The catering service of a provincial tourism authority runs restaurants in its visitor halls and buys by tender. Waiting staff walk most of their shift between kitchen and tables. The authority wants a food delivery robot in the shape of a waitress. Staff load the dishes and key in a table. The robot follows the floor tape, stops at that table's card, speaks, and leaves when the guest touches a key.

Floors are indoor, level and dry, with door strips. Guests lean on things and spill soup. The authority's own fitters will keep the robots running for years with ordinary hand tools.

The maker builds light service machines in a metal and plastics shop. It has no laminating room, and cannot make large steel moulds.

| Need | Target or limit |
|---|---|
| Volume | 120 a year |
| Load | 10 kg; four 220 mm plates lying flat, dishes 110 mm high |
| Serving surfaces | 700 to 1,200 mm above the floor |
| Length, width | at most 850 and 650 mm |
| Height | 1,450 to 1,850 mm |
| Turning on the spot | within a 1,200 mm circle |
| Empty mass | at most 50 kg, for two people to lift |
| Speed with food | at least 0.6 m/s |
| Emergency stop, loaded | within 0.5 m |
| Door strips | 3 mm high, square-edged, also from rest |
| Hand pressing on a tray edge | 120 N without falling over |
| Supply | 48 V battery, for the chargers in place; never above 60 V DC |
| Running, charging | 8 hours; at most 10 hours |
| Guidance already laid | magnetic tape 30 mm wide, 125 kHz cards on its line |
| Spills | half a litre over the figure, electrics stay dry |
| Battery change | one fitter, 15 minutes |

# The design

Distances "ahead" and "behind" are from the vertical axis through the waist.

**1. Four plates without a long nose**

One tray with the plates two by two is 464 mm deep with its rims. It has to start 178 ahead to clear the skirt, so it ends 642 ahead. The robot is then 871 long and turns in 2 × √(589² + 232²) = 1,266 mm. Both fail. I stack two trays, 520 × 350 outside and 496 × 326 inside, with floors at 777 and 1,082. The front edge is 528 ahead.

**2. A hand on the tray's edge**

Empty, I estimate about 43 kg, centred 19 ahead. Ten kilograms at 341 ahead moves the centre to 80 ahead and 550 up, or to 95 ahead with the dishes in the trays' front halves. That is the load case for balance.

Four castors stand in the hem's corners, as far out as they can swivel: 207 ahead and 161 behind, with 15 trail.

- Castors trailing: once the drive springs have run out, 520 × (192 − 95 − 25) / 373 = 100 N on the edge would put it over, since the edge moves forward as the robot leans. So two anti-tip balls hang 251 ahead, 4 above the floor. They hold to 520 × (251 − 95 − 37) / 332 = 186 N.
- Castors swung forward after reversing: 520 × (222 − 95 − 21) / 337 = 164 N.
- Castors caught part-way round, with their wheels 212 ahead: 520 × (212 − 95 − 22) / 349 = 142 N. This is the worst pose, and it sets the counterweight: a 6 kg steel bar that reaches from between the rear castors forward under the battery. Its rear half alone would leave the centre 107 ahead and hold 490 × (212 − 107 − 23) / 349 = 115 N, just short of 120 N. Without any bar it would be about 84 N. The front half sits 100 behind and costs three more kilograms to lift.

Four more balls guard the sides.

**3. Grip over a door strip**

With fixed drive wheels, front castors on a 3 mm strip would lift the wheels 3 × 229 / 368 = 1.9 mm, and the robot would stall. So each wheel rides on a swing arm with 6.4 mm of droop and 8 of bump.

- The spring (1.8 N/mm, squeezed 21 mm) gives 38 N. Levers of 154 and 90 mm make that 65 N at the wheel, and the unit's own weight brings it to about 91 N. Two nuts adjust it.
- The pivot is 90 ahead of the axle and 47 up, so driving adds 47/90 of the push to the wheel's load.
- Loaded, the front castors carry about 256 N. The push takes 37 N off them, so climbing needs 219 × √(25² − 22²) / 22 = 118 N, or about 127 N with the dishes in the front halves.

**4. Motors and wheels**

A 24 V, 30 W motor with a 20:1 gearhead gives 150 rpm and 1.5 N m rated. On 125 mm wheels that is 0.98 m/s and 2 × 1.5 / 0.0625 = 48 N. Rolling at 2% takes 10 N, and 0.5 m/s² takes 27 N. At the driver's 4.8 A limit the wheels give 4.5 N m each, 144 N together, against the strip's 118 to 127 N.

The dished wheel reaches over its bearing housing, so its middle lies exactly between two 6201 bearings. Rolling straight, the gearhead's shaft carries torque only.

**5. A skeleton inside the figure**

A load-bearing skirt would save a frame, but nylon swells: half a percent of its height is 5 mm at the waist, and the trays would follow. A welded steel mast carries the load instead. Four legs of 20 × 1 square tube rise from two foot tubes on the decks' pillars to a waist plate, and four uprights go on to 1,280. A 35 mm square beam holds the shoulders.

Each arm hides a 22 × 2 tube in S355. Rack and food weigh about 14 kg. With 220 N on the front edge, a little more than tips the robot with its dishes centred, each shoulder takes (137 × 0.366 + 220 × 0.553) / 2 = 86 N m. Over 577 mm³ that is 149 MPa, against a yield of 355. Pressed on a front corner, one arm takes up to 25 + 220 × 0.553 × 475 / 430 = 159 N m, or 276 MPa. At the pin's hole, halfway into the shoulder bar, about half of that over 361 mm³ is 221 MPa.

The rack is stainless tube on four rubber buffers, with trays of pine and plywood.

**6. Shells without laminating**

- Skirt, torso, head and limbs are closed bodies: rotationally moulded PA6, 3 mm, in thin moulds, then routed.
- Waist band, collar and chest shield are open: vacuum-formed ABS, drafted, with thinned walls allowed for.
- Hands and ear rings have hollows and undercuts: sintered PA12.

The skirt stands on its hem alone, on screws in slots. Its neck floats in foam inside the waist band.

**7. Soup above, boards below**

The waist band is open below and laps 21 mm over the skirt's neck, so spills run down outside. A gabled aluminium cover on the mast's legs roofs the boards and the mounting rail against what still gets through. The loom sags in a drip loop before it climbs outside that cover.

**8. Supply, stopping and leads**

A 13-cell pack of 12 Ah holds 576 Wh and charges at 54.6 V. It stands at the rear, against the trays' weight. Converters give 24 V for the drives and 12 V for logic.

The stop button drops a relay that cuts both motors, and each motor then brakes into a steady 0.55 A sink. The sink opens after some seconds, so staff can push the robot.

Arms and head plug in on the mast behind the screen, with 3, 4 and 6 pins so that none can be swapped. Grommets guard the leads at the decks, waist and forearms.

**Bought**

Gearmotors, drive wheels, castors, anti-tip balls, battery, converters, rail parts, guide sensor, card reader, five ultrasonic sensors, touch screen, buttons, key box, speakers, connectors.

**Making**

- Laser: aluminium bottom plate (5 mm), decks (2 mm) and nose beam; steel brackets, then bent. Clinch nuts give thin sheet its threads.
- Sawn tube, TIG-welded in a jig: mast and rack. Closed tubes get vent holes.
- Turned: axles, housings, spring guides, pivot pins, pillars, neck.
- Milled: shoulder bars. Bent: arm tubes. Routed: trays.

**Assembly**

1. Build both drive units on their swing arms.
2. Fit balls, counterweight, drives, springs, card reader, castor bridges and battery to the bottom plate.
3. Add pillars and the two decks with their boards.
4. Bolt on the mast with its cover; pull the loom.
5. Lower the skirt over the mast and screw it from below.
6. Add torso and collar.
7. Build the arms on the bench, slide them into the beam and bolt them through the screen's opening.
8. Fit head, screen, rack, trays and hatch.

**Service**

Eight screws open the hatch, and two more and two plugs free the battery. With the battery out, the leads unplugged and the robot on its back, ten screws release the bottom plate with drives and castors. Hex keys do all of it. Years of running aren't shown: wear of tyres, castors and bearings has to be tested.

**Check**

| Target | Verdict |
|---|---|
| 120 a year | no large steel moulds; shop hours for ten a month have to be worked out |
| 10 kg, plates, dishes | met: 440 of 496 mm used; about 130 mm under the arms' leads |
| Surfaces 700 to 1,200 | met: 777 and 1,082 |
| 850 × 650 | met: 757 × 579, key box included; at most 650 wide with the wider foot |
| Height | met: 1,650 |
| 1,200 mm circle | met: 1,083 |
| 50 kg | met by estimate, about 43, which leaves 7 for what the wider foot adds; to be weighed |
| 0.6 m/s | 0.6 set for every trip, with nothing to spare; to be timed with full trays |
| Stop in 0.5 m | 0.6² / (2 × 0.52) = 0.35 m; to be tested |
| 3 mm strip | 118 to 127 of 144 N; to be tested |
| 120 N on an edge | met by the sums: 142 N at worst, 164 N with the dishes centred; to be tested |
| 48 V, under 60 V | under 60 V met: 54.6 V at most; the buyer must say whether the chargers in place give that and fit the GX16 socket |
| 8 hours | 72 W average from a new pack run flat; to be tested on an aged one |
| 10 hours' charging | 12 Ah / 2 A = 6 h plus the tail; to be tested |
| Tape and cards | sensor 22 mm and reader 15 mm above the floor; to be tested |
| Spills | not shown: the speakers' grilles are open and need a splash cloth; to be tested |
| Battery in 15 minutes | ten screws, two plugs; to be tested |

**Weak spots I accept, save the first two**

- About 67 N sideways at the shoulder overturns the empty robot. Backward, with the castors swung forward, it takes only 422 × (146 + 19 − 14) / 1,232 = 52 N, since no ball guards the rear. Forward, loaded and with the castors part-way round, it is 520 × (251 − 95 − 56) / 1,232 = 42 N. Guests lean on things, so this need is missed. A wider base would cost aisle room, but a fall can hurt a guest, so before release the foot and its side balls must spread towards the 650 mm allowed, the front balls must move further ahead, and balls must guard the rear too. How far, where the rear balls go, and whether it also needs more weight low down, has to be worked out and tested. The model still has the narrower foot, without rear balls.
- Climbing a strip from rest needs a friction of 0.48 to 0.51, so a wet floor may stall it. Try it on spilt soup; if it stalls, the front castors must grow. The balls clear the strip by only 1 mm.
- A dead stop against a fixed lip could overturn it loaded from about 0.8 m/s. Even 0.7 would be too close, so the controller is set to hold 0.6 on every trip, out and back.
- At the motors' full speed an emergency stop would take up to 0.9 m. Holding 0.6 on the way back too keeps it to 0.35 m, at the price of a slower return.
- There is no holding brake, so it must stay off slopes.

design.py (build123d, millimetres) builds the pieces and their assembly, and ends with product, the parts list, where each made piece names the folder of its shop programs. Its other words: bodies: what moves as one, the first standing still; joins: how the copies of a body hold; joints: a tree, each at 0 in the pose drawn; stops: copies that meet at the end of a range; couples: gears, screws, belts and cables; rolls: how it runs on the floor; springs: their two ends; cables: drawn only; order: each copy with the way it comes from, and how far; show: about six seconds of the product at work; along: threaded on before the wire is fixed; carries: the load of its use; yearly: how many are made in a year; spec: the ratings, loads, sizes and flows of such a product; drives: what moves each axis; tools: tool points with their payload; unit: two parts of one bought reducer or screw. Part 1 of 4:

FILE: design.py
"""Waitress-shaped food delivery robot: a tape-following base with two sprung drive wheels, a steel mast, a fixed figure and a two-tray rack.

Forward is -x and the robot's left is -y. Of a pair of copies, the first is the left one.
"""

import functools
import math
from bisect import bisect
from itertools import accumulate

from build123d import *


SIDES = LEFT, RIGHT = -1, 1
ENDS = FRONT, REAR = -1, 1
LOW = (Align.CENTER, Align.CENTER, Align.MIN)
CLEAR = {3: 3.4, 4: 4.5, 5: 5.5, 6: 6.6}  # clearance holes by thread
CLINCH = {3: (4.2, 6.3, 1.5), 4: (5.4, 7.9, 2), 5: (6.4, 8.7, 2), 6: (8.7, 11, 4)}  # self-clinching nuts by thread: hole, body, height
NUT_HOLE = {size: nut[0] for size, nut in CLINCH.items()}
LEAD_IN = 0.5

# Shells. A row is: height, front, widest line, back, half width, fullness in front, fullness behind (2 is an ellipse).
SHELL = 3
GLUE, PAINT = 0.2, 0.1  # between bonded faces, and between painted ones
HEM_Z, WAIST_Z, BAND_Z, NECK_Z = 28, 945, 982, 1350
SKIRT_TOP = 966  # the skirt stands on its hem alone; its neck is free to rise and fall inside the waist band
SKIRT_ROWS = [
    (HEM_Z, -272, -23, 226, 258, 3.2, 3.2),
    (55, -277, -23, 232, 264, 3.2, 3.2),
    (120, -279, -23, 233, 265, 3.2, 3.2),
    (305, -263, -19, 225, 250, 3.1, 3.1),
    (450, -241, -14, 212, 231, 2.9, 2.9),
    (610, -207, -9, 192, 205, 2.7, 2.7),
    (790, -162, -3, 163, 163, 2.4, 2.4),
    (900, -137, -1, 138, 131, 2.3, 2.3),
    (940, -130, 0, 130, 122, 2.2, 2.2),
    (SKIRT_TOP, -128, 0, 128, 120, 2.2, 2.2),
]
BAND_ROWS = [(WAIST_Z, -135, 0, 135, 127, 2.15, 2.15), (BAND_Z, -133, 0, 133, 125, 2.15, 2.15)]  # open below, so that it sheds spills over the skirt
TORSO_ROWS = [
    (BAND_Z, -129, 0, 129, 121, 2.2, 2.2),
    (1000, -130, 0, 130, 122, 2.2, 2.2),
    (1060, -132, 3, 138, 139, 2.4, 2.5),
    (1130, -135, 5, 148, 163, 2.8, 2.7),
    (1215, -136, 7, 151, 178, 3.5, 2.8),
    (1275, -127, 8, 140, 166, 3.9, 2.6),
    (1320, -102, 9, 112, 128, 3.3, 2.3),
    (NECK_Z, -56, 10, 76, 68, 2, 2),
]
SHELL_CORNER, WAIST_CORNER = 8, 6
HEM_OPENING = (432, 452, 100)  # length, width, corner
HEM_SCREWS = [(e * 229, 0) for e in ENDS] + [(e * 100, s * 238) for e in ENDS for s in SIDES]
HEM_PLAY = 4  # their slots point outward, and take up the moulding's scatter and swelling
WAIST_OPENING = (140, 160, 20)
SEAL_Z, SEAL_H, SEAL_SQUEEZE = 953, 10, 2
FORMED, COLLAR_T = 2.4, 2.7  # what is left of a 3 mm sheet in the band and the shield, and in the collar
SENSOR_Z, SENSOR_ANGLES = 305, (217, 180, 143)
SENSOR_D, SENSOR_HOLE, SENSOR_HEAD, SENSOR_HEAD_H, SENSOR_L = 18, 18.5, 23, 8, 40  # M18 x 1 barrel

# Hatch and screen
HATCH = Plane((210, 0, 290), (0, 1, 0), (math.cos(math.radians(4.5)), 0, math.sin(math.radians(4.5))))  # a flat in the skirt's back
HATCH_SIZE, HATCH_OPENING, HATCH_T = (260, 340, 20), (210, 290, 20), 3  # it passes the battery, or two hands
HATCH_SCREWS = [(s * 117, y) for s in SIDES for y in (-145, 0, 145)] + [(0, e * 157) for e in ENDS]
SOCKET_AT, SOCKET_HOLE = (0, 200), 16.2  # GX16 charging socket, in the skirt above the hatch
BACK = Plane((131, 0, 1187), (0, 1, 0), (1, 0, 0))  # a flat in the torso's back
SCREEN_SIZE, SCREEN_OPENING, SCREEN_SCREWS, SCREEN_T = (208, 122, 12), (168, 102, 10), (190, 80), 6  # 7 inch
STOP_AT, STOP_HOLE = (32, -115), 22.3  # 22 mm control hole
POWER_AT, POWER_HOLE = (-32, -115), 19.2
GASKET_T, RIVET_HEAD, RIVET_HOLE = 1.5, 1, 7  # M5 rivet nuts; their heads set the gaskets' squeeze

# Chest shield; its rows run from the torso outward, and their front is the lower edge
SHIELD = Plane((-152, 0, 1218), (math.sin(math.radians(5)), 0, math.cos(math.radians(5))), (-math.cos(math.radians(5)), 0, math.sin(math.radians(5))))
SHIELD_ROWS = [
    (-70, -119, 40, 104, 139, 2.7, 3.1),
    (-40, -115, 40, 101, 135, 2.7, 3.1),
    (-22, -111, 38, 98, 129, 2.8, 3.3),
    (-10, -103, 28, 94, 117, 3, 3.7),
    (-3, -92, 12, 87, 102, 3.6, 4.2),
    (0, -80, 0, 79, 88, 4.5, 4.5),
]
SHIELD_WINDOW, PANEL_LAP, PANEL_T = (134, 150, 26), 5, 2
RECESS_DEEP, RECESS_LAND, RECESS_BEVEL = 4, 2, 45  # the panel lies at the foot of a bevel

# Head, collar and scarf
HEAD_AT, HEAD_R, HEAD_LONG, HEAD_TILT = (-1, 0, 1516), 128, 140, 45
HEAD_FLOOR = -121  # the seat for the neck
VISOR_HALF = [(0, 75), (50, 71), (92, 59), (114, 41), (111, 14), (85, -26), (47, -49), (0, -56)]
VISOR_T, VISOR_LAP = 2, 7
EAR_OFF, EAR_D, EAR_FACE, EAR_HOLE, GRILLE_D, GRILLE_T = 12, 90, 135, 70, 64, 0.8
GRILLE_HOLE, GRILLE_PITCH, GRILLE_RINGS = 3, 5.5, 5
SPEAKER_D, SPEAKER_H, SPEAKER_SEAT = 50, 16, 130
NECK_D, NECK_TUBE, NECK_WALL, NECK_BORE = 70, 32, 1.5, 28
NECK_HOLE = 44  # in the torso; it clears the weld on the neck tube's flange
NECK_SCREWS, NECK_SINK, NECK_SET_Z, TORSO_SCREWS = 50, 25, 22, 88  # bolt circles and depths
NECK_SET_L, NECK_SET_TIP, NECK_SET_HOLE = 20, 1.5, 4.5  # the set screw's cone seats in a hole of the neck tube
NECK_H = HEAD_AT[2] + HEAD_FLOOR - NECK_Z - PAINT - COLLAR_T
COLLAR = Plane((36, 0, 1414), (math.cos(math.radians(28)), 0, math.sin(math.radians(28))), (-math.sin(math.radians(28)), 0, math.cos(math.radians(28))))
COLLAR_RIM, COLLAR_FOOT = (111, 126), 58
SCARF_ROWS = [  # angle from the front, then radius and height at the upper edge, at two places between and at the lower edge
    (0, 112, 1415, 129, 1376, 142, 1332, 161, 1276),
    (14, 112, 1416, 128, 1380, 139, 1340, 161, 1298),
    (32, 112, 1419, 124, 1388, 127, 1357, 139, 1326),
    (60, 111, 1430, 121, 1398, 112, 1366, 101, 1337),
    (90, 120, 1441, 129, 1408, 106, 1379, 76, 1351),
    (120, 136, 1448, 131, 1429, 114, 1407, 95, 1387),
    (150, 109, 1425, 103, 1415, 96, 1405, 89, 1395),
    (178, 102, 1423, 97, 1415, 93, 1407, 88, 1399),
]
SCARF_T, SCARF_FOLD = 1.5, 4
HEAD_BRACKET = [(44, 0), (-44, 0), (-79, 61), (-79, 101)]  # mid-line of the sheet
EYE_PLATE, EYE_PLATE_SCREWS, EYE_Y, EYE_Z = (132, 46), (16, -26), 40, 14
EYE_BOARD, EYE_HOLES, EYE_SOCKET = (48, 38), [(-20, 15), (20, 15), (-20, -15), (20, -15)], (0, -13)

# Arms
SHOULDER_X, SHOULDER_Z, ARM_Y, ARM_LEAN, FOREARM_Z = 25, 1232, 215, 17.5, 966
UPPER_ARM = (SHOULDER_Z - FOREARM_Z) / math.cos(math.radians(ARM_LEAN))
ELBOW_X = SHOULDER_X - UPPER_ARM * math.sin(math.radians(ARM_LEAN))
MITRE = (90 - ARM_LEAN) / 2
CAP_R, CAP_IN, CAP_DOME, CAP_OUT, CAP_CORNER, SHOULDER_HOLE = 62.5, 135, 240, 276, 7, 130
CAP_SEAL = (6, 4)  # foam tape round the cap, flush with the torso's skin and squeezed to 2.5 in its hole
ARM_TOP, ARM_TOP_R, ELBOW_R, WRIST_R, FOREARM_L = 35, 38, 35, 27, 242
CAP_ARM_HOLE, ARM_LAND = 76.3, 40  # the upper arm's top is turned true for this hole, and both are bare for the glue
CAP_BAR_HOLE, PLUG_HOLE, WIRE_HOLE = 100, 12, 13  # the shoulder bar goes in above the arm tube's end; the lead's plug passes
CAP_WIRE, ARM_WIRE, FOREARM_WIRE = 36, 22, 180  # where the lead passes
OUTLET = Plane((29, 0, FOREARM_WIRE), (0, 1, 0), (math.cos(math.radians(4.5)), 0, math.sin(math.radians(4.5))))  # square to the forearm's underside
OUTLET_HOLE, OUTLET_SINK = 12, 0.55  # for a grommet
WRIST_BORE, WRIST_DEEP, WRIST_PLAY = 49, 12, 0.4  # bored for the hand's spigot
ELBOW_BORE, ELBOW_DEEP = 65, 45  # both shells are bored for the elbow sleeve, which laps 20 at the crook and 67 at the point
SLEEVE_WALL, SLEEVE_WEB, SLEEVE_WIRE, SLEEVE_WIRE_AT = 2.5, 2, 20, 19  # its web sits on the arm tube's bend and passes the lead
SLEEVE_END_DRAFT, SLEEVE_WEB_DRAFT = 3, 1
ARM_TUBE, ARM_TUBE_WALL, ARM_BEND, ARM_TUBE_L, TUBE_HOLE = 22, 2, 75, 342, 22.3
BAR, BAR_CORNER, BAR_ENDS, BAR_SCREWS, CLAMP_Y, SLIT = 30, 3, (3, 248), (16, 68), 238, 1.5
ARM_SEAT, ARM_SEAT_DEEP, ARM_SEAT_IN, ARM_PIN = 22.15, 27, 1, 6  # the tube stops on the seat's floor; a cross pin carries and clocks it
BUFFERS, BUFFER_D, BUFFER_H, BUFFER_STUD, BUFFER_HOLE = (215, 322), 20, 20, 18, 22  # ahead of the elbow
BUFFER_NUT_HOLE, BUFFER_NUT_HEAD = 9, 1.5  # M6 rivet nuts
BUFFER_PLATE, BUFFER_BUSH, BUFFER_THREAD = 2, 9.4, 6
HAND_ROWS = [(0, -27, 0, 27, 27, 2, 2), (30, -28, 1, 33, 25, 2.2, 2.2), (75, -27, 8, 50, 24, 2.6, 2.6), (115, -20, 14, 52, 20, 2.6, 2.6), (145, 0, 22, 46, 13, 2.3, 2.3), (158, 19, 27, 35, 4, 2, 2)]
HAND_WALL, HAND_SPIGOT, THUMB = 2, 10, ((24, 8, 40), (56, 12, 98), 10)

# Rack and trays
RACK_X, RACK_Y, RACK_TUBE, RACK_WALL, RACK_LEAN, RACK_BASE = -336, 270, 15, 0.8, 10, 295
TRAYS = [(-353, 768), (-330, 1073)]  # middle and underside of the lower and the upper tray
RACK_LOW, RACK_HIGH = (z - RACK_TUBE / 2 for _, z in TRAYS)
RACK_CROSS = (120, 78)  # the cross rails, to each side of the lower and the upper tray's middle
WING_Z = FOREARM_Z + ARM_TUBE / 2 + BUFFER_NUT_HEAD + BUFFER_H
WING, WING_T, PLATE = (134, RACK_Y - RACK_TUBE / 2 - ARM_Y + 16), 3, 2
WING_PLAY = 6  # the buffers' screws stand in slots across the robot
RAIL_ZS = (925, WING_Z + WING_T - RACK_TUBE / 2)
KEY_X, KEY_BOX, KEY_DEEP, KEY_FACE = -383, 86, 24, 8  # 86 mm wall box and its face plate
TAB_Y, TAB_W, TAB_DROP = 115, 30, 32
JOINT_X, JOINT_Z, RACK_TIES = -315, 835, (-260, -370)  # the left and the right arm's lead end in a socket that is tied to the rack
TRAY_L, TRAY_W, TRAY_H, TRAY_ARCH, BOARD_T = 520, 350, 42, 59, 12
TRAY_SLOT, TRAY_SLOT_Z = (100, 21), 33
REBATE, GROOVE, GROOVE_W, FLOOR_T, FLOOR_Z = 6, 4, 4.3, 4, 5
TRAY_PILOT, PILOT_IN, PILOT_DEEP = 2, 5.5, 19
TRAY_SCREW_Y = TRAY_L / 2 - PILOT_IN

# Chassis; places are measured from the bottom plate's middle
BASE_X, BASE, BASE_T = -23, (484, 500, 160), 5
BASE_Z = HEM_Z - RIVET_HEAD  # the bottom plate's top
WHEEL_X, WHEEL_D, TRACK, TYRE_W, TYRE_T = -30, 125, 360, 32, 6  # ahead of the middle, toward the trays' load
AXLE_X = BASE_X + WHEEL_X
WHEEL_SLOT, FLANGE_SLOT, BASE_WINDOW, GUIDE_WINDOW = (122, 44), (44, 60), (90, 170, 20), (84, 116, 10)
CASTOR_X, CASTOR_Y, CASTOR_H, CASTOR_D, CASTOR_TRAIL = 184, 140, 70, 50, 15  # as far out in the hem's corners as they can swivel
CASTOR_STEM, CASTOR_HOLE, CASTOR_ROOM, CASTOR_MOUTH = (10, 15), 10.5, 43, 26  # M10 stem; the plate's notch opens outward at this angle
BRIDGE_T, BRIDGE_X, BRIDGE_LEG, BRIDGE_FOOT = 3, (113, 170, 213), 185, 208
BRIDGE_SCREWS = [(x, s * 199) for x in (123, 160) for s in SIDES]
BRIDGE_NUTS = [(136, s * 25) for s in SIDES]  # guide bracket in front, battery tray behind
BRIDGE_LINE = [(s * y, z) for s in SIDES for y, z in [(BRIDGE_FOOT, BASE_Z + BRIDGE_T / 2), (BRIDGE_LEG, BASE_Z + BRIDGE_T / 2), (BRIDGE_LEG, CASTOR_H + BRIDGE_T / 2)][::-s]]
BRIDGE_Z = CASTOR_H + BRIDGE_T
TIP_BALLS = [(-228, s * 75) for s in SIDES] + [(e * 130, s * 226) for e in ENDS for s in SIDES]  # under the hem's edge, ahead of the castors and outside them
TIP_BALL, TIP_BODY, TIP_CLEAR, TIP_STUD, TIP_NOTCH = 15, (24, 22), 4, 10, 22  # they clear a door strip, and touch only when the robot leans
NOSE, NOSE_X, NOSE_SCREW_Y = (12, 184, CASTOR_H - BASE_Z), -205, 75  # ties the plate's nose to the front bridge, behind the front balls
NOSE_THREAD, NOSE_WINDOW, NOSE_HOLE, NOSE_PITCH = 13, 16, 24, 40
WEIGHT, WEIGHT_X, WEIGHT_SCREW_Y = (120, 186, 35), 153, 50  # flat bar from between the rear castors forward under the battery; it balances the loaded trays
GUIDE, GUIDE_X, GUIDE_Z, GUIDE_SCREWS = (30, 88, 20), 180, 22, 60
GUIDE_LINE = [(124, CASTOR_H - PLATE / 2), (154, CASTOR_H - PLATE / 2), (154, GUIDE_Z + GUIDE[2] + PLATE / 2), (194, GUIDE_Z + GUIDE[2] + PLATE / 2)]
READER, READER_X, READER_SCREWS, READER_Z = (50, 70, 14), -88, 86, BASE_Z - BASE_T - 2  # its ears lie under the plate
PILLAR_X, PILLAR_Y, PILLAR_H, PILLAR_AF, PILLAR_THREAD = 104, 165, 108, 10, 15
BATTERY, BATTERY_X, MAT_T, THIN = (90, 140, 155), 168, 5, 1.5
BATTERY_SOCKETS, BATTERY_SOCKET = [(25, -30), (25, 35)], (9, 18, 8)  # load and charge
BATTERY_Z = BRIDGE_Z + THIN + MAT_T
BATTERY_TOP = BATTERY_Z + BATTERY[2]
BATTERY_TRAY, STRAP_W, STRAP_SCREW = 130, 36, 85
STRAP_PAD, STRAP_GAP = (30, 100, 6), 4  # foam, squeezed by a third
STRAP_Z, STRAP_LEG = BRIDGE_Z + PILLAR_H, (BATTERY[1] + 1 + THIN) / 2
BATTERY_TRAY_LINE = [(e * (BATTERY[0] + THIN + 1) / 2, z) for e in ENDS for z in (25, THIN / 2)[::-e]]
STRAP_LINE = [(s * y, z) for s in SIDES for y, z in [(STRAP_SCREW + 9, THIN / 2), (STRAP_LEG, THIN / 2), (STRAP_LEG, BATTERY_TOP + STRAP_GAP - STRAP_Z + THIN / 2)][::-s]]
DECK, DECK_T, DECK_NOTCH, GROMMET_HOLE, GROMMET_BORE = (230, 352, 10), 2, (170, 56, 10), 40, 34  # notched over the wheels
MIDDLE_Z = BASE_Z + PILLAR_H + DECK_T  # the decks' tops
UPPER_Z = MIDDLE_Z + PILLAR_H + DECK_T
MIDDLE_GROMMET, UPPER_GROMMET = (-85, 0), (16, 0)

# Drive unit; z runs outward along the axle from the swing arm's outer face, y is up
SWING_T, BEARING_Z, BEARING = 5, 35, (12, 32, 10)  # two 6201 bearings
WHEEL_MID = BEARING_Z + BEARING[2]
BEARING_END = BEARING_Z + 2 * BEARING[2]
SWING_Y = TRACK / 2 - WHEEL_MID
GEAR_SQUARE, GEAR_L, GEAR_OFF, GEAR_BOLTS, RATIO = 80, 42, 15, 66.5, 20  # 4GN gearhead, 80 mm frame
GEAR_PILOT, GEAR_PILOT_H, GEAR_SHAFT, GEAR_SHAFT_L = 34, 3, 10, 32  # the 4GN's boss and shaft, from its mounting face
MOTOR_D, MOTOR_FLANGE, MOTOR_L, ENCODER_L = 60, 8, 62, 14
MOTOR_Z = -SWING_T - GEAR_L
HOUSING_D, HOUSING_L, HOUSING_BORE, HOUSING_FLANGE, HOUSING_FT, HOUSING_SPIGOT, HOUSING_BOLTS = 42, 59, 26, 62, 6, 40, 52
CLIP_GROOVE, CLIP_T = (33.7, 1.3), 1.2  # DIN 472 for a 32 bore
SOCKET_D, SOCKET_ENDS, SOCKET_DEEP, SET_Z, COLLAR_D, AXLE_END = 20, (1, 33), 28, 14, 17, 74
KEY, KEY_Z, KEY_DEPTH, END_THREAD = (14, 4), 65, 2.5, 11  # DIN 6885 key 4 x 4
HUB_RIM, HUB_WEB, HUB_BOSS, HUB_END, END_WASHER = 4, (61, 65), 28, 75, (22, 3)
PIVOT_X, PIVOT_Z = -90, 47  # low and far ahead of the axle, so that braking takes little load off the wheel
PIVOT_D, BOSS_D, BOSS_ENDS, BUSH = 8, 20, (-28, 8), (12, 8, 16, 2)
PIVOT_T, PIVOT_W, PIVOT_SCREWS = 3, 32, (16, 20)
PIVOT_SPAN = BOSS_ENDS[1] - BOSS_ENDS[0] + 2 * BUSH[3] + 0.6
PIVOT_Y = SWING_Y + sum(BOSS_ENDS) / 2
PIVOT_H, PIVOT_DROP = PIVOT_Z - BASE_Z, PIVOT_Z - WHEEL_D / 2
PIVOT_LINE = [(s * (PIVOT_SPAN + PIVOT_T) / 2, z) for s in SIDES for z in (PIVOT_H + PIVOT_W / 2, PIVOT_T / 2)[::-s]]
PIN_GRIP, PIN_GROOVE, PIN_HEAD = PIVOT_SPAN + 2 * PIVOT_T + 0.5, (6, 0.75), (12, 3)  # DIN 6799 clip 6
SWING_OUTLINE = [(-104, -29.5), (44, -25), (44, -2), (79, -2), (79, 12), (42, 56), (-42, 56), (-78, -1.5), (-104, -1.5)]
SEAT_X, SEAT_LEVEL, SEAT_REACH, SEAT_HOLE = (49, 79), 45, 46, 14  # the spring's seat on the swing arm
SEAT_LINE = [(-SWING_T / 2, -2), (-SWING_T / 2, SEAT_LEVEL + SWING_T / 2 - WHEEL_D / 2), (-SEAT_REACH, SEAT_LEVEL + SWING_T / 2 - WHEEL_D / 2)]
ROD_X, ROD_Y, ROD_D, ROD_STEP, ROD_THREAD = 64, 105, (10, 17), 64.5, 13
ROD_NECK, ROD_TOP, ROD_RELIEF = 81, 117, (9.5, 3)  # heights of the thread for the adjusting nuts, and its relief
ADJUSTER, ADJUSTER_WASHER, ADJUSTER_NUT = 12, (24, 13, 2.5), (18, 6)  # M12; a turn changes the wheel's load by 5.5 N
PAD, SPRING_D, SPRING_WIRE, SPRING_COILS, SPRING_FREE, SPRING_L = (24, 6), 22, 1.8, 7, 66, 45
SPRING_TOP = SEAT_LEVEL + SWING_T + SPRING_L
SWING_RANGE = (-4.1, 5.1)  # degrees: 6.4 mm of droop and 8 of bump at the wheel
# Each wheel presses on the floor with 91 N, and with half of its own push more. Full trays put 256 N on the front castors;
# lifting them over a square 3 mm door strip from rest takes 118 N and a friction of 0.48, and the drives give 144 N at their peak.
# With full trays the castors alone stand a tilt of 11.5 degrees, and it goes over its front balls at 13.5. The rear castors stay down to 1.1 m/s2.
# The controller's ramps are 0.5 m/s2; it holds 0.6 m/s on every trip, out and back, from which a dead stop doesn't overturn it.

# Mast
MAST_X, MAST_DX, MAST_Y, MAST_TUBE, MAST_WALL, MAST_T = 10, 50, 45, 20, 1, 3
FOOT_L, FOOT_WALL, MAST_TOP = 230, 1.5, 1280
WAIST_PLATE, WAIST_HOLE, WAIST_BORE, WAIST_PLATE_Z = (132, 126, 6), 60, 50, 939
LOOM_D, LOOM_TIES, TIE_W, TIE_T = 11.4, (-220, 120), 3.6, 1.2  # the loom is tied behind the front left leg, below and above its middle
LEG_RISE = WAIST_PLATE_Z - UPPER_Z - MAST_TUBE
LEG_LEAN = math.degrees(math.atan2(PILLAR_Y - MAST_Y, LEG_RISE))
COVER_X, COVER_T, COVER_AT, COVER_FLANGE, COVER_SLOPE = (-145, 110), 0.8, -150, 13, 10  # a roof over the decks, screwed to the legs below their middle
BEAM, BEAM_WALL, BEAM_L, CHEEK, FLANGE_D = 35, 2, 150, (114, 84), 104
NECK_TOP = HEAD_AT[2] + HEAD_FLOOR - 2
PLUG_PLATE_Z, PLUG_PITCH = 1135, 20  # arms and head plug in here, behind the screen
M8_HOLE, M8_FLANGE, M8_TAIL, M8_D, M8_L = 10.2, (13, 3), 15, 10, 33  # M8 A-coded connectors, IEC 61076-2-104
FIELD_D, FIELD_L = 12, 40  # the arm leads' lower sockets have screw terminals, and go on after the lead is drawn in

# Electrics on the decks
PCB, STANDOFF_D, STANDOFF_L = 1.6, 4.2, 8
DRIVER, DRIVER_AT, DRIVER_HOLES = (76, 110), [(70, s * 68) for s in SIDES], (68, 102)
DRIVER_SOCKETS = {"supply": (31, 32), "motor": (31, -8), "signal": (-32, 0)}
MAIN, MAIN_AT, MAIN_HOLES = (100, 150), (-60, 0), (90, 140)
MAIN_SOCKETS = {
    **{name: (-42, -54 + 18 * k) for k, name in enumerate(["key", "power button", "skirt sensors", "eyes", "screen", "stop button", "rack sensors"])},
    **{name: (42, -54 + 18 * k) for k, name in enumerate(["relay", "left driver", "left encoder", "guide", "right encoder", "right driver", "reader"])},
    "supply": (15, 67), "voice": (-15, 67), "charger": (15, -67), "pack": (0, -67), "radio": (-15, -67),
}
MODULES = {  # middle, case and screws apart
    "drive converter": ((-50, -65), (74, 74, 32), 86),
    "logic converter": ((-50, 65), (58, 40, 22), 70),
    "voice module": ((-70, 102), (46, 34, 14), 58),
    "radio module": ((-70, -102), (40, 28, 12), 52),
}
RAIL_X, RAIL_L, RAIL_SCREWS, RAIL = 78, 180, 168, (35, 7.5, 27, 1)  # EN 60715 top-hat rail 35 x 7.5
RAIL_PARTS = {"gauge resistor": (-53.5, 12), "fuse": (-38, 18), "breaker": (-10, 36), "relay": (23, 28), "charge fuse": (47, 18), "charge diode": (67.5, 22.5)}  # place on the rail and width
RAIL_PART_L, TERMINAL_Z = 76, 28

# Standard screws: head diameter, head height, key
CAP_HEADS = {4: (7, 4, 3), 5: (8.5, 5, 4), 6: (10, 6, 5)}
BUTTON_HEADS = {3: (5.7, 1.65, 2), 4: (7.6, 2.2, 2.5), 5: (9.5, 2.75, 3), 6: (10.5, 3.3, 4)}


def sin(angle):
    return math.sin(math.radians(angle))


def cos(angle):
    return math.cos(math.radians(angle))


def tan(angle):
    return math.tan(math.radians(angle))


def grid(dx, dy, about=(0, 0)):
    return [(about[0] + i * dx / 2, about[1] + j * dy / 2) for i in (-1, 1) for j in (-1, 1)]


def circle_of(d, count=4, start=45, about=(0, 0)):
    return [(about[0] + d / 2 * cos(start + 360 * k / count), about[1] + d / 2 * sin(start + 360 * k / count)) for k in range(count)]


def row_at(rows, place):
    """The row between the given ones, on curves that never overshoot them."""
    rates = [[(v - u) / (b[0] - a[0]) for u, v in zip(a, b)] for a, b in zip(rows, rows[1:])]
    slopes = [rates[0], *([2 * p * q / (p + q) if p * q > 0 else 0 for p, q in zip(a, b)] for a, b in zip(rates, rates[1:])), rates[-1]]
    k = min(max(bisect([r[0] for r in rows], place) - 1, 0), len(rows) - 2)
    h = rows[k + 1][0] - rows[k][0]
    t = (place - rows[k][0]) / h
    return [(1 + 2 * t) * (1 - t) ** 2 * a + t * (1 - t) ** 2 * h * p + t * t * (3 - 2 * t) * b + t * t * (t - 1) * h * q for a, b, p, q in zip(rows[k], rows[k + 1], slopes[k], slopes[k + 1])]


def skin_point(rows, z, angle):
    _, front, mid, back, half, n_front, n_back = row_at(rows, z)
    deep, n = (back - mid, n_back) if cos(angle) > 0 else (mid - front, n_front)
    r = (abs(cos(angle)) ** n + abs(sin(angle)) ** n) ** (-1 / n)
    return Vector(mid + deep * r * cos(angle), half * r * sin(angle), z)


def skin_normal(rows, z, angle):
    around = skin_point(rows, z, angle + 0.5) - skin_point(rows, z, angle - 0.5)
    return around.cross(skin_point(rows, z + 0.05, angle) - skin_point(rows, z - 0.05, angle)).normalized()


def skin_ring(rows, z, depth, level=None):
    """The closed outline that lies depth under the skin at height z; at a body's end it is carried along the skin to one level."""
    points = []
    for angle in (7.5 + 15 * k for k in range(24)):
        normal = skin_normal(rows, z, angle)
        point, uphill = skin_point(rows, z, angle) - normal * depth, Vector(0, 0, 1) - normal * normal.Z
        points.append(point if level is None else point + uphill * ((level - point.Z) / uphill.Z))
    return Wire([Edge.make_spline(points, periodic=True, parameters=list(range(25)))])


def lofted(rows, z0, z1, depth=0, count=20):
    """A smooth solid from z0 to z1, depth under the skin of these rows, through outlines at even steps along its flank."""
    heights = [z0 + (min(z1 + max(depth, 0), rows[-1][0]) - z0) * k / 200 for k in range(201)]
    flank = [skin_point(rows, z, 90) for z in heights]
    run = [0, *accumulate((b - a).length for a, b in zip(flank, flank[1:]))]
    between = [skin_ring(rows, heights[bisect(run, run[-1] * k / (count - 1))], depth) for k in range(1, count - 1)]
    return Solid.make_loft([skin_ring(rows, z0, depth, z0), *between, skin_ring(rows, heights[-1], depth, z1)])


def half_section(points):
    """Radius and height points as a face to revolve about z."""
    return Plane.XZ * Face(Wire.make_polygon(points))


def folded(points, thickness, plane):
    """The section of a sheet that is bent, to one thickness of inner radius, along this mid-line."""
    with BuildSketch(plane) as section:
        with BuildLine():
            FilletPolyline(*points, radius=1.5 * thickness)
        trace(line_width=thickness)
    return section.sketch


def rod(d, z0, z1, at=((0, 0),), mode=Mode.ADD, plane=Plane.XY):
    """Adds round bars along the plane's z to the piece that is being built."""
    with Locations(*(plane.location * Pos(x, y, z0) for x, y in at)):
        Cylinder(d / 2, z1 - z0, align=LOW, mode=mode)


def bore(d, z0, z1, at=((0, 0),), plane=Plane.XY):
    rod(d, z0, z1, at, Mode.SUBTRACT, plane)


def slab(size, z0, z1, at=(0, 0), mode=Mode.ADD, plane=Plane.XY):
    """Adds a block of length, width and corner radius to the piece that is being built."""
    outline = RectangleRounded if size[2] else Rectangle
    with BuildSketch(plane.offset(z0), mode=Mode.PRIVATE) as sketch:
        with Locations(at):
            outline(*(size if size[2] else size[:2]))
    extrude(sketch.sketch, z1 - z0, dir=plane.z_dir, mode=mode)


def window(size, z0, z1, at=(0, 0), plane=Plane.XY):
    slab(size, z0, z1, at, Mode.SUBTRACT, plane)


def hexagon(across, z0, z1, mode=Mode.ADD):
    with BuildSketch(Plane.XY.offset(z0), mode=Mode.PRIVATE) as sketch:
        RegularPolygon(across / 2, 6, major_radius=False)
    extrude(sketch.sketch, z1 - z0, mode=mode)


def ring(outside, inside, z0, z1):
    with BuildPart() as piece:
        rod(outside, z0, z1)
        bore(inside, z0, z1)
    return piece.part


def box_tube(size, wall, length, mitres=(0, 0), holes=()):
    """Square tube about x. Each end's mitre moves it along x by its tangent times y. Holes: diameter, x, and the plane that they are drilled from."""
    with BuildPart() as tube:
        with BuildSketch(Plane.YZ):
            RectangleRounded(size, size, 1.5 * wall)
            RectangleRounded(size - 2 * wall, size - 2 * wall, 0.5 * wall, mode=Mode.SUBTRACT)
        extrude(amount=length / 2 + size, both=True)
        for end, mitre in zip(ENDS, mitres):
            split(bisect_by=Plane((end * length / 2, 0, 0), z_dir=(-end * cos(mitre), end * sin(mitre), 0)))
        for d, x, plane, deep in holes:
            bore(d, size / 2 - deep, size, [(x, 0)], plane)
    return tube.part


# ---------------------------------------------------------------- skirt, torso and their covers


@functools.cache
def skirt_body(depth=0):
    with BuildPart() as body:
        add(lofted(SKIRT_ROWS, HEM_Z + depth, SKIRT_TOP - depth, depth, 28))
        fillet(body.faces().filter_by(Plane.XY).edges(), SHELL_CORNER - depth)
        split(bisect_by=HATCH.offset(-depth), keep=Keep.BOTTOM)
    return body.part


def sensor_seat(angle):
    normal = skin_normal(SKIRT_ROWS, SENSOR_Z, angle)
    return Plane(skin_point(SKIRT_ROWS, SENSOR_Z, angle) + normal * 0.15, Vector(0, 0, 1).cross(normal), normal)


def sensor_grip(angle):
    """From the sensor's head to its nut, whose rim bears on the hollow side of the wall."""
    seat = sensor_seat(angle)
    turn = 2 * 12 / (skin_point(SKIRT_ROWS, SENSOR_Z, angle + 1) - skin_point(SKIRT_ROWS, SENSOR_Z, angle - 1)).length
    return SHELL - min(seat.to_local_coords(skin_point(SKIRT_ROWS, SENSOR_Z, angle + s * turn)).Z for s in SIDES)


def hem_opening():
    with BuildSketch() as opening:
        RectangleRounded(*HEM_OPENING)
        with GridLocations(2 * CASTOR_X, 2 * CASTOR_Y, 2, 2):
            Circle(CASTOR_ROOM)
        for x, y in TIP_BALLS:  # room for the anti-tip balls' nuts
            inward = Vector(TIP_NOTCH, 0) if abs(x) > abs(y) else Vector(0, -math.copysign(TIP_NOTCH, y))
            SlotCenterPoint(Vector(x, y) + inward, (x, y), TIP_NOTCH)
    return Pos(BASE_X, 0) * opening.sketch


def make_skirt():
    with BuildPart() as skirt:
        add(skirt_body())
        add(skirt_body(SHELL), mode=Mode.SUBTRACT)
        extrude(Pos(0, 0, HEM_Z - 1) * hem_opening(), SHELL + 2, mode=Mode.SUBTRACT)
        bore(RIVET_HOLE, HEM_Z - 1, HEM_Z + SHELL + 1, [(BASE_X + x, y) for x, y in HEM_SCREWS])
        window(WAIST_OPENING, SKIRT_TOP - SHELL - 1, SKIRT_TOP + 1, (MAST_X, 0))
        window(HATCH_OPENING, -17, 17, plane=Plane.YZ.offset(HATCH.origin.X).shift_origin(HATCH.origin))
        bore(RIVET_HOLE, -SHELL - 1, 1, HATCH_SCREWS, HATCH)
        bore(SOCKET_HOLE, -SHELL - 1, 1, [SOCKET_AT], HATCH)
        with Locations(*map(sensor_seat, SENSOR_ANGLES)):
            Cylinder(SENSOR_HOLE / 2, 4 * SHELL, mode=Mode.SUBTRACT)
    return skirt.part


@functools.cache
def torso_body(depth=0):
    with BuildPart() as body:
        add(lofted(TORSO_ROWS, TORSO_ROWS[0][0] + depth, NECK_Z - depth, depth, 24))
        fillet(body.faces().sort_by(Axis.Z)[0].edges(), WAIST_CORNER - depth)
        split(bisect_by=BACK.offset(-depth), keep=Keep.BOTTOM)
    return body.part


def make_torso():
    foot = TORSO_ROWS[0][0]
    with BuildPart() as torso:
        add(torso_body())
        add(torso_body(SHELL), mode=Mode.SUBTRACT)
        window(WAIST_OPENING, foot - 1, foot + SHELL + 1, (MAST_X, 0))
        bore(NECK_HOLE, NECK_Z - SHELL - 1, NECK_Z + 1, [(MAST_X, 0)])
        bore(CLEAR[5], NECK_Z - SHELL - 1, NECK_Z + 1, circle_of(TORSO_SCREWS, about=(MAST_X, 0)))
        bore(SHOULDER_HOLE, -CAP_OUT, CAP_OUT, [(SHOULDER_X, SHOULDER_Z)], Plane.XZ)
        window(SCREEN_OPENING, -SHELL - 1, 1, plane=BACK)
        bore(RIVET_HOLE, -SHELL - 1, 1, grid(*SCREEN_SCREWS), BACK)
        bore(STOP_HOLE, -SHELL - 1, 1, [STOP_AT], BACK)
        bore(POWER_HOLE, -SHELL - 1, 1, [POWER_AT], BACK)
    return torso.part


def band_body(depth=0, past=0):
    with BuildPart() as body:
        add(Solid.make_loft([skin_ring(BAND_ROWS, z, depth, z) for z in (WAIST_Z - past, BAND_Z - depth)]))
        fillet(body.faces().sort_by(Axis.Z)[-1].edges(), WAIST_CORNER - depth)
    return body.part


def make_waist_band():
    with BuildPart() as band:
        add(band_body())
        add(band_body(FORMED, 1), mode=Mode.SUBTRACT)
        window(WAIST_OPENING, BAND_Z - FORMED - 1, BAND_Z + 1, (MAST_X, 0))
    return band.part


def make_waist_seal():
    with BuildPart() as seal:
        add(Solid.make_loft([skin_ring(BAND_ROWS, z, FORMED - SEAL_SQUEEZE, z) for z in (SEAL_Z - SEAL_H / 2, SEAL_Z + SEAL_H / 2)]))
        add(skirt_body(), mode=Mode.SUBTRACT)
    return seal.part


def shield_body(depth=0, past=0):
    with BuildPart() as body:
        add(lofted(SHIELD_ROWS, SHIELD_ROWS[0][0] - past, -depth, depth, 14))
        with BuildSketch(Plane.XY.offset(-RECESS_DEEP - depth)):
            RectangleRounded(*SHIELD_WINDOW)
            offset(amount=RECESS_LAND + depth * tan(RECESS_BEVEL / 2))
        extrude(amount=RECESS_DEEP + 1, taper=RECESS_BEVEL - 90, mode=Mode.SUBTRACT)
    return body.part


def chest():
    """The torso's skin with its glue line, as the shield meets it."""
    return SHIELD.location.inverse() * lofted(TORSO_ROWS, 1060, 1340, -GLUE)


def make_chest_shield():
    with BuildPart() as shield:
        add(shield_body())
        add(shield_body(FORMED, 1), mode=Mode.SUBTRACT)
        add(chest(), mode=Mode.SUBTRACT)
        window(SHIELD_WINDOW, -RECESS_DEEP - FORMED - 1, 1)
    return shield.part


def make_chest_panel():
    with BuildPart() as panel:
        with BuildSketch():
            RectangleRounded(*SHIELD_WINDOW)
            offset(amount=PANEL_LAP)
        extrude(amount=PANEL_T)
    return panel.part


def make_hatch():
    with BuildPart() as hatch:
        with BuildSketch():
            RectangleRounded(*HATCH_SIZE)
            with Locations(*HATCH_SCREWS):
                Circle(CLEAR[5] / 2, mode=Mode.SUBTRACT)
        extrude(amount=HATCH_T)
    return hatch.part


def gasket(size, opening, screws):
    with BuildPart() as foam:
        with BuildSketch():
            RectangleRounded(*size)
            RectangleRounded(*opening, mode=Mode.SUBTRACT)
            with Locations(*screws):
                Circle(5.5, mode=Mode.SUBTRACT)  # round the rivet nuts' heads
        extrude(amount=GASKET_T)
    return foam.part


def make_hatch_gasket():
    return gasket(HATCH_SIZE, HATCH_OPENING, HATCH_SCREWS)


def make_screen_gasket():
    return gasket(SCREEN_SIZE, SCREEN_OPENING, grid(*SCREEN_SCREWS))


# ---------------------------------------------------------------- head, neck, collar and scarf


@functools.cache
def egg(depth=0):
    """A ball, drawn out along the head's long axis, which leans back."""
    with BuildPart() as body:
        Sphere(HEAD_R - depth, rotation=(0, -HEAD_TILT, 0))
        scale(by=(1, 1, (HEAD_LONG - depth) / (HEAD_R - depth)), about=(0, 0, 0))
    return Solid(body.part.solid().rotate(Axis.Y, HEAD_TILT).wrapped)


def visor_outline(grow=0):
    """The visor as seen from the front: across, and up from the head's middle."""
    points = VISOR_HALF + [(-y, z) for y, z in VISOR_HALF[-2:0:-1]]
    edge = Edge.make_spline(points, periodic=True)
    if grow:
        places = [k / 60 for k in range(60)]
        edge = Edge.make_spline([edge @ t + Vector(0, 0, grow).cross(edge % t) for t in places], periodic=True)
    return Face(Wire([edge]))


def visor_prism(grow=0):
    return Solid.extrude(Plane.YZ * visor_outline(grow), (-2 * HEAD_R, 0, 0))


def visor_recess(depth=0):
    """The visor's seat; its wall points at the head's middle."""
    rim = (visor_prism() & egg(VISOR_T + GLUE)).edges().sort_by(SortBy.LENGTH)[-1]
    outward = math.copysign(0.3 + depth, (rim @ 0).cross(rim % 0).X)
    points = [rim @ t + (rim @ t).cross(rim % t).normalized() * outward for t in (k / 90 for k in range(90))]
    mouth = Edge.make_spline([point * (HEAD_LONG / -point.X) for point in points], periodic=True)
    return Solid.make_loft([Vertex(0, 0, 0), Wire([mouth])]) - egg(depth + VISOR_T + GLUE)


@functools.cache
def head_body(depth=0):
    with BuildPart() as body:
        add(egg(depth))
        add(visor_recess(depth), mode=Mode.SUBTRACT)
        if depth:  # the melt rounds the step off inside
            chamfer(body.edges().filter_by(lambda edge: edge.is_closed).sort_by(SortBy.LENGTH)[-2], 1.3)
        split(bisect_by=Plane.XY.offset(HEAD_FLOOR + depth))
    return body.part


EAR_AT = (EAR_OFF * sin(HEAD_TILT), EAR_OFF * cos(HEAD_TILT))
NECK_AT = (MAST_X - HEAD_AT[0], 0)


def make_head():
    with BuildPart() as head:
        add(head_body())
        add(head_body(SHELL), mode=Mode.SUBTRACT)
        add(visor_prism(-VISOR_LAP), mode=Mode.SUBTRACT)
        bore(EAR_HOLE, -EAR_FACE, EAR_FACE, [EAR_AT], Plane.XZ)
        bore(NECK_BORE, HEAD_FLOOR - 1, HEAD_FLOOR + SHELL + 1, [NECK_AT])
        bore(CLEAR[4], HEAD_FLOOR - 1, HEAD_FLOOR + SHELL + 1, circle_of(NECK_SCREWS, about=NECK_AT))
    return head.part


def make_visor():
    with BuildPart() as visor:
        add(visor_prism())
        add(egg(), mode=Mode.INTERSECT)
        add(egg(VISOR_T), mode=Mode.SUBTRACT)
    return visor.part


def ear_seat(side):
    """The ear's axis in the head; its x runs along the head's long axis."""
    return Plane((EAR_AT[0], 0, EAR_AT[1]), (sin(HEAD_TILT), 0, cos(HEAD_TILT)), (0, side, 0))


def make_ear_ring():
    with BuildPart() as ear:
        rod(EAR_D, EAR_FACE - 30, EAR_FACE)
        fillet(ear.edges().group_by(Axis.Z)[-1], 11)
        add(ear_seat(LEFT).location.inverse() * egg(-GLUE), mode=Mode.SUBTRACT)
        rod(EAR_HOLE - 0.6, SPEAKER_SEAT - SPEAKER_H, SPEAKER_SEAT)  # spigot in the head
        bore(EAR_HOLE - 5, 0, SPEAKER_SEAT - 5)
        bore(SPEAKER_D + 0.3, 0, SPEAKER_SEAT)
        bore(SPEAKER_D - 6, 0, EAR_FACE)
        bore(GRILLE_D + 0.4, EAR_FACE - 1.5, EAR_FACE)
    return ear.part


def make_ear_grille():
    with BuildPart() as grille:
        with BuildSketch():
            Circle(GRILLE_D / 2)
            Circle(GRILLE_HOLE / 2, mode=Mode.SUBTRACT)
            for k in range(1, GRILLE_RINGS + 1):
                with PolarLocations(k * GRILLE_PITCH, 6 * k):
                    Circle(GRILLE_HOLE / 2, mode=Mode.SUBTRACT)
        extrude(amount=GRILLE_T)
    return grille.part


def make_neck():
    with BuildPart() as neck:
        rod(NECK_D, 0, NECK_H)
        bore(NECK_TUBE + 0.2, 0, NECK_H)
        chamfer(neck.edges().filter_by(GeomType.CIRCLE), LEAD_IN)
        bore(CLEAR[4], 0, NECK_H, circle_of(NECK_SCREWS))
        bore(8, 0, NECK_SINK, circle_of(NECK_SCREWS))
        bore(6, -NECK_D / 2, 0, [(0, NECK_SET_Z)], Plane.YZ)  # M6 set screw
    return neck.part


COLLAR_SEAT = COLLAR.location.inverse() * Pos(MAST_X, 0, NECK_Z)


def collar_body(depth=0, past=6):
    """A cone from the torso's top out past the collar's slanted rim, which is z = 0."""
    foot, rim = [], []
    for angle in range(0, 360, 15):
        a, b = ([(COLLAR_SEAT * Pos(COLLAR_FOOT * cos(t), COLLAR_FOOT * sin(t))).position, Vector(COLLAR_RIM[0] * cos(t), COLLAR_RIM[1] * sin(t))] for t in (angle, angle + 1))
        line, up = a[1] - a[0], Plane(COLLAR_SEAT).z_dir
        low, high = (a[k] - (b[k] - a[k]).cross(line).normalized() * depth for k in (0, 1))
        line = high - low
        foot.append(low + line * ((depth - (low - COLLAR_SEAT.position).dot(up)) / line.dot(up)))
        rim.append(high + line * ((past - high.Z) / line.Z))
    with BuildPart() as body:
        add(Solid.make_loft([Wire([Edge.make_spline(points, periodic=True, parameters=list(range(25)))]) for points in (foot, rim)], True))
        fillet(body.faces().sort_by(SortBy.AREA)[0].edges(), 7 - depth)
    return body.part


def make_collar():
    with BuildPart() as collar:
        add(collar_body(past=1))
        add(collar_body(COLLAR_T, 2), mode=Mode.SUBTRACT)
        split(bisect_by=Plane.XY, keep=Keep.BOTTOM)
        bore(NECK_TUBE + 1, -1, COLLAR_T + 1, plane=Plane(COLLAR_SEAT))
        bore(CLEAR[5], -1, COLLAR_T + 1, circle_of(TORSO_SCREWS), Plane(COLLAR_SEAT))
    return collar.part


def scarf_section(angle):
    sizes = row_at(SCARF_ROWS, abs(angle))[1:]
    line = Edge.make_spline(list(zip(sizes[::2], sizes[1::2])))
    fold = SCARF_FOLD * min(line.length / 110, 1) ** 2
    places = [k / 14 for k in range(15)]
    wave = Edge.make_spline([line @ t + Vector(0, 0, fold * sin(540 * t + 0.8 * abs(angle)) ** 2 * sin(180 * t) ** 0.5).cross(line % t) for t in places[:-1]] + [line @ 1])
    plane = Plane((0, 0, 0), (-cos(angle), sin(angle), 0), (sin(angle), cos(angle), 0))
    inner, outer = ([plane.from_local_coords(wave @ t + Vector(0, 0, out).cross(wave % t)) for t in places] for out in (0, SCARF_T))
    sides = [Edge.make_spline(points, parameters=places) for points in (inner, outer[::-1])]
    return Wire([sides[0], Edge.make_line(inner[-1], outer[-1]), sides[1], Edge.make_line(outer[0], inner[0])])


def make_scarf():
    last, *_, knot_r, knot_z, _, _ = SCARF_ROWS[-1]
    with BuildPart() as scarf:
        add(Solid.make_loft([scarf_section(last * k / 15) for k in range(-15, 16)]))
        with Locations((knot_r + 11, 0, knot_z - 2)):
            Sphere(13)  # knot
    return scarf.part


HEAD_BRACKET_Z = HEAD_FLOOR + SHELL + PLATE / 2
EYE_PLANE = Plane((HEAD_BRACKET[-1][0] - PLATE / 2, 0, 0), (0, -1, 0), (-1, 0, 0))
EYE_PLATE_HOLES = [(s * EYE_PLATE_SCREWS[0] / 2, EYE_PLATE_SCREWS[1]) for s in SIDES]
EYE_STANDOFFS = [(s * EYE_Y + x, EYE_Z + y) for s in SIDES for x, y in EYE_HOLES]


def make_head_bracket():
    with BuildPart() as bracket:
        extrude(folded(HEAD_BRACKET, PLATE, Plane.XZ), 30, both=True)
        with BuildSketch(Plane.XY.offset(-5)):
            with Locations((NECK_AT[0], 0)):
                Circle(NECK_D / 2 - 3)
            with Locations((NECK_AT[0] - 50, 0)):
                Rectangle(100, 34)
        extrude(amount=120, mode=Mode.INTERSECT)
        bore(NECK_BORE, -PLATE, PLATE, [NECK_AT])
        bore(NUT_HOLE[4], -PLATE, PLATE, circle_of(NECK_SCREWS, about=NECK_AT))
        bore(NUT_HOLE[4], -2 * PLATE, PLATE, [(x, y - HEAD_BRACKET_Z) for x, y in EYE_PLATE_HOLES], EYE_PLANE)
    return bracket.part


def make_eye_plate():
    with BuildPart() as plate:
        with BuildSketch():
            with Locations((0, EYE_Z)):
                RectangleRounded(*EYE_PLATE, 4)
            with Locations((0, EYE_PLATE_SCREWS[1] + 12)):
                RectangleRounded(34, 40, 4)
        extrude(amount=PLATE)
        bore(CLEAR[4], 0, PLATE, EYE_PLATE_HOLES)
        bore(STANDOFF_D, 0, PLATE, EYE_STANDOFFS)
    return plate.part


# ---------------------------------------------------------------- arms


def cap_body(depth=0):
    """About the shoulder's axis, z outward from the robot's middle."""
    with BuildPart() as body:
        with BuildSketch(Plane.XZ):
            with BuildLine():
                Polyline((0, CAP_OUT - depth), (0, CAP_IN + depth), (CAP_R - depth, CAP_IN + depth), (CAP_R - depth, CAP_DOME))
                EllipticalCenterArc((0, CAP_DOME), CAP_R - depth, CAP_OUT - CAP_DOME - depth, start_angle=0, arc_size=90)
            make_face()
        revolve(axis=Axis.Z)
        fillet(body.faces().sort_by(Axis.Z)[0].edges(), CAP_CORNER - depth)
    return body.part


def shoulder_cap(side):
    """x points to the rear; the arm leaves toward side times y."""
    with BuildPart() as cap:
        add(cap_body())
        add(cap_body(SHELL), mode=Mode.SUBTRACT)
        bore(CAP_BAR_HOLE, CAP_IN, CAP_IN + SHELL)
        bore(CAP_ARM_HOLE, 0, CAP_R + 1, plane=Plane((0, 0, ARM_Y), z_dir=(0, side, 0)))
        bore(PLUG_HOLE, 0, CAP_R + 1, [(0, ARM_Y), (0, CLAMP_Y)], Plane.YZ)  # for the cross pin and the clamp screw
    return cap.part


def make_left_shoulder_cap():
    return shoulder_cap(LEFT)


def make_right_shoulder_cap():
    return shoulder_cap(RIGHT)


def make_left_shoulder_seal():
    """It follows the edge of the torso's hole."""
    width, thick = CAP_SEAL
    with BuildPart() as seal:
        add(Plane.XZ * Pos(SHOULDER_X, SHOULDER_Z) * ring(2 * (CAP_R + thick), 2 * CAP_R, CAP_IN, CAP_DOME))
        add(torso_body(0.3), mode=Mode.INTERSECT)
        add(Pos(0, width, 0) * torso_body(0.3), mode=Mode.SUBTRACT)
    return seal.part


def make_right_shoulder_seal():
    with BuildPart() as seal:
        add(mirror(make_left_shoulder_seal(), Plane.XZ, mode=Mode.PRIVATE))
    return seal.part


def elbow_cut(past=0):
    """The mitre at the elbow, for a limb that runs from it along z and has the crook toward -x."""
    return Plane((0, 0, 0), (cos(MITRE), 0, -sin(MITRE)), (sin(MITRE), 0, cos(MITRE))).offset(-past)

def upper_arm_body(depth=0):
    top = UPPER_ARM - ARM_TOP
    with BuildPart() as body:
        revolve(half_section([(0, -70), (ELBOW_R - depth, -70), (ELBOW_R - depth, 30), (ARM_TOP_R - depth, top - ARM_LAND), (ARM_TOP_R - depth, top - depth), (0, top - depth)]), Axis.Z)
        fillet(body.edges().group_by(Axis.Z)[-1], CAP_CORNER - depth)
    return body.part


def make_upper_arm():
    top = UPPER_ARM - ARM_TOP
    with BuildPart() as arm:
        add(upper_arm_body())
        add(upper_arm_body(SHELL), mode=Mode.SUBTRACT)
        split(bisect_by=elbow_cut(-GLUE / 2))
        bore(ELBOW_BORE, -ELBOW_R, ELBOW_DEEP)
        bore(TUBE_HOLE, top - SHELL, top)
        bore(WIRE_HOLE, top - SHELL, top, [(ARM_WIRE, 0)])
    return arm.part


def forearm_body(depth=0, past=0):
    with BuildPart() as body:
        with BuildSketch(Plane.XZ):
            with BuildLine():
                Polyline((WRIST_R - depth, FOREARM_L - 15), (WRIST_R - depth, FOREARM_L + past), (0, FOREARM_L + past), (0, -70), (ELBOW_R - depth, -70), (ELBOW_R - depth, 30))
                Spline((ELBOW_R - depth, 30), (ELBOW_R - depth - 0.5, 110), (WRIST_R - depth, FOREARM_L - 15), tangents=[(0, 1), (0, 1)])
            make_face()
        revolve(axis=Axis.Z)
    return body.part


def make_forearm():
    with BuildPart() as arm:
        add(forearm_body())
        add(forearm_body(SHELL), mode=Mode.SUBTRACT)
        split(bisect_by=elbow_cut(-GLUE / 2))
        bore(ELBOW_BORE, -ELBOW_R, ELBOW_DEEP)
        bore(WRIST_BORE, FOREARM_L - WRIST_DEEP, FOREARM_L)
        bore(BUFFER_HOLE, -ELBOW_R, 0, [(0, BUFFERS[0])], Plane.YZ)
        bore(OUTLET_HOLE, -2 * SHELL, 1, plane=OUTLET)
    return arm.part


def sleeve_body(wall=None):
    """Half a mitred elbow, solid or hollow up to its web."""
    outside, top = ELBOW_BORE - 2 * GLUE, ELBOW_DEEP - LEAD_IN
    with BuildPart() as body:
        rod(outside, -top, top)
        split(bisect_by=Plane.XZ)
        split(bisect_by=Plane.XY.rotated((SLEEVE_END_DRAFT, 0, 0)).offset(top - LEAD_IN), keep=Keep.BOTTOM)
        chamfer(body.edges().filter_by(GeomType.ELLIPSE), 1)
        if wall:
            with BuildPart(mode=Mode.SUBTRACT) as hollow:
                rod(outside - 2 * wall, -top, top)
                split(bisect_by=Plane(elbow_cut(-SLEEVE_WEB / 2).location * Rot(-SLEEVE_WEB_DRAFT, 0, 0)))
                fillet(hollow.edges().filter_by(GeomType.ELLIPSE), wall / 4)
        split(bisect_by=elbow_cut())
        mirror(about=elbow_cut())
    return body.part


def make_elbow_sleeve():
    """One of two like halves, which close round the arm tube's bend. It lies as the forearm does."""
    with BuildPart() as sleeve:
        add(sleeve_body(SLEEVE_WALL))
        bore(ARM_TUBE + 2 * GLUE, -SLEEVE_WEB, SLEEVE_WEB, [(ARM_BEND - ARM_BEND / cos(MITRE), 0)], elbow_cut())
        bore(SLEEVE_WIRE, -SLEEVE_WEB, SLEEVE_WEB, [(SLEEVE_WIRE_AT, 0)], elbow_cut())
    return sleeve.part


def make_right_hand():
    """z runs to the finger tips, x inward, y up."""
    root, tip, radius = Vector(THUMB[0]), Vector(THUMB[1]), THUMB[2]
    with BuildPart() as hand:
        add(lofted(HAND_ROWS, 0, HAND_ROWS[-1][0], count=12))
        with BuildSketch(Plane(root, tip - root, (tip - root).cross(Vector(0, 1, 0)))):
            SlotCenterPoint(((tip - root).length / 2, 0), (0, 0), 2 * radius)
            split(bisect_by=Plane.XZ)
        revolve(axis=Axis(root, tip - root))
        rod(WRIST_BORE - WRIST_PLAY, -HAND_SPIGOT, 0)
        chamfer(hand.faces().sort_by(Axis.Z)[0].edges(), 1)
        add(lofted(HAND_ROWS, HAND_WALL, HAND_ROWS[-2][0], HAND_WALL, 10), mode=Mode.SUBTRACT)
        bore(TUBE_HOLE, -HAND_SPIGOT, HAND_WALL + 1)
        bore(BUFFER_HOLE, -WRIST_R - 5, 0, [(0, BUFFERS[1] - FOREARM_L)], Plane.XZ)
    return hand.part


def make_left_hand():
    with BuildPart() as hand:
        add(mirror(make_right_hand(), Plane.YZ, mode=Mode.PRIVATE))
    return hand.part


ARM_TUBE_UP = UPPER_ARM + ARM_SEAT_DEEP - BAR / 2
ARM_TUBE_LINE = [(-ARM_TUBE_L, 0), (0, 0), (ARM_TUBE_UP * sin(ARM_LEAN), ARM_TUBE_UP * cos(ARM_LEAN))]


def make_arm_tube():
    with BuildPart() as tube:
        with BuildLine(Plane.XZ):
            FilletPolyline(*ARM_TUBE_LINE, radius=ARM_BEND)
        with BuildSketch(Plane.YZ.offset(-ARM_TUBE_L)):
            Circle(ARM_TUBE / 2)
            Circle(ARM_TUBE / 2 - ARM_TUBE_WALL, mode=Mode.SUBTRACT)
        sweep()
        chamfer([end.outer_wire().edge() for end in tube.faces().filter_by(GeomType.PLANE)], LEAD_IN)
        bore(BUFFER_NUT_HOLE, 0, ARM_TUBE, [(-x, 0) for x in BUFFERS])
        bore(ARM_PIN, -ARM_TUBE, ARM_TUBE, [(0, UPPER_ARM)], Plane.YZ.rotated((0, ARM_LEAN, 0)))
    return tube.part


def shoulder_bar(side):
    """x runs outward from the robot's middle, z to the rear; side times y is up, along the arm tube."""
    mouth = Plane((ARM_Y, -side * BAR / 2, 0), z_dir=(0, side, 0))
    with BuildPart() as bar:
        slab((BAR, BAR, BAR_CORNER), *BAR_ENDS, plane=Plane.YZ)
        bore(ARM_SEAT, 0, ARM_SEAT_DEEP, plane=mouth)
        chamfer(bar.faces().sort_by(Axis.Y)[0 if side > 0 else -1].inner_wires()[0].edges(), ARM_SEAT_IN)
        bore(ARM_TUBE - 2 * ARM_TUBE_WALL, 0, BAR, plane=mouth)
        window((BAR_ENDS[1] - ARM_Y, 2 * BAR, 0), -SLIT / 2, SLIT / 2, ((BAR_ENDS[1] + ARM_Y) / 2, 0))
        bore(6, -BAR, BAR, [(x, 0) for x in (*BAR_SCREWS, CLAMP_Y)])  # M6
        bore(CLEAR[6], 0, BAR, [(CLAMP_Y, 0)])
        bore(ARM_PIN, -BAR, BAR, [(ARM_Y, 0)])
    return bar.part


def make_left_shoulder_bar():
    return shoulder_bar(LEFT)


def make_right_shoulder_bar():
    return shoulder_bar(RIGHT)


# ---------------------------------------------------------------- rack and trays


def rack_width(z):
    """Between the middles of a side frame's uprights."""
    return RACK_BASE - 2 * (z - RACK_LOW) * tan(RACK_LEAN)


FOOT_MITRE, HEAD_MITRE = (90 + RACK_LEAN) / 2, (90 - RACK_LEAN) / 2
CROSS_L = 2 * RACK_Y - RACK_TUBE
UNDER = Plane((0, 0, 0), (1, 0, 0), (0, 0, -1))


def screw_way(size, wall, x, head, shank, plane):
    """The screw's head passes the near wall and bears on the far one, so that it can't crush the tube."""
    return [(head, x, plane, 2 * wall), (shank, x, plane, size)]


TUBES = {  # size, wall, length, mitres, holes
    "rack_bottom_rail": (RACK_TUBE, RACK_WALL, RACK_BASE, (FOOT_MITRE, -FOOT_MITRE), [(3, 0, Plane.XZ, 2 * RACK_WALL)]),  # vent
    "rack_top_rail": (RACK_TUBE, RACK_WALL, rack_width(RACK_HIGH), (-HEAD_MITRE, HEAD_MITRE), []),
    "rack_upright": (RACK_TUBE, RACK_WALL, (RACK_HIGH - RACK_LOW) / cos(RACK_LEAN), (FOOT_MITRE, -HEAD_MITRE), []),
    **{name: (RACK_TUBE, RACK_WALL, rack_width(z) - RACK_TUBE / cos(RACK_LEAN), (RACK_LEAN, -RACK_LEAN), screw_way(RACK_TUBE, RACK_WALL, KEY_X - RACK_X, 8.5, CLEAR[4], UNDER)) for name, z in zip(("rack_key_rail", "rack_arm_rail"), RAIL_ZS)},
    "rack_cross_rail": (RACK_TUBE, RACK_WALL, CROSS_L, (0, 0), [hole for s in SIDES for hole in screw_way(RACK_TUBE, RACK_WALL, s * TRAY_SCREW_Y, 7, CLEAR[3], UNDER)]),
    "mast_foot": (MAST_TUBE, FOOT_WALL, FOOT_L, (0, 0), [hole for e in ENDS for hole in screw_way(MAST_TUBE, FOOT_WALL, e * PILLAR_X, 11, CLEAR[6], Plane.XY)]),
    "mast_leg": (MAST_TUBE, MAST_WALL, LEG_RISE / cos(LEG_LEAN), (-LEG_LEAN, -LEG_LEAN), [(RIVET_HOLE, COVER_AT, Plane.XZ, 2 * MAST_WALL)]),  # for the drip cover; it vents the tube for welding
    "mast_upright": (MAST_TUBE, MAST_WALL, MAST_TOP - WAIST_PLATE_Z - MAST_T, (0, 0), [(3, -140, Plane.XY, 2 * MAST_WALL)]),  # vent
    "shoulder_beam": (BEAM, BEAM_WALL, BEAM_L, (0, 0), [(CLEAR[6], s * x, Plane.XY, 2 * BEAM_WALL) for s in SIDES for x in BAR_SCREWS]),
}


def make_rack_bottom_rail():
    return box_tube(*TUBES["rack_bottom_rail"])


def make_rack_top_rail():
    return box_tube(*TUBES["rack_top_rail"])


def make_rack_upright():
    return box_tube(*TUBES["rack_upright"])


def make_rack_key_rail():
    return box_tube(*TUBES["rack_key_rail"])
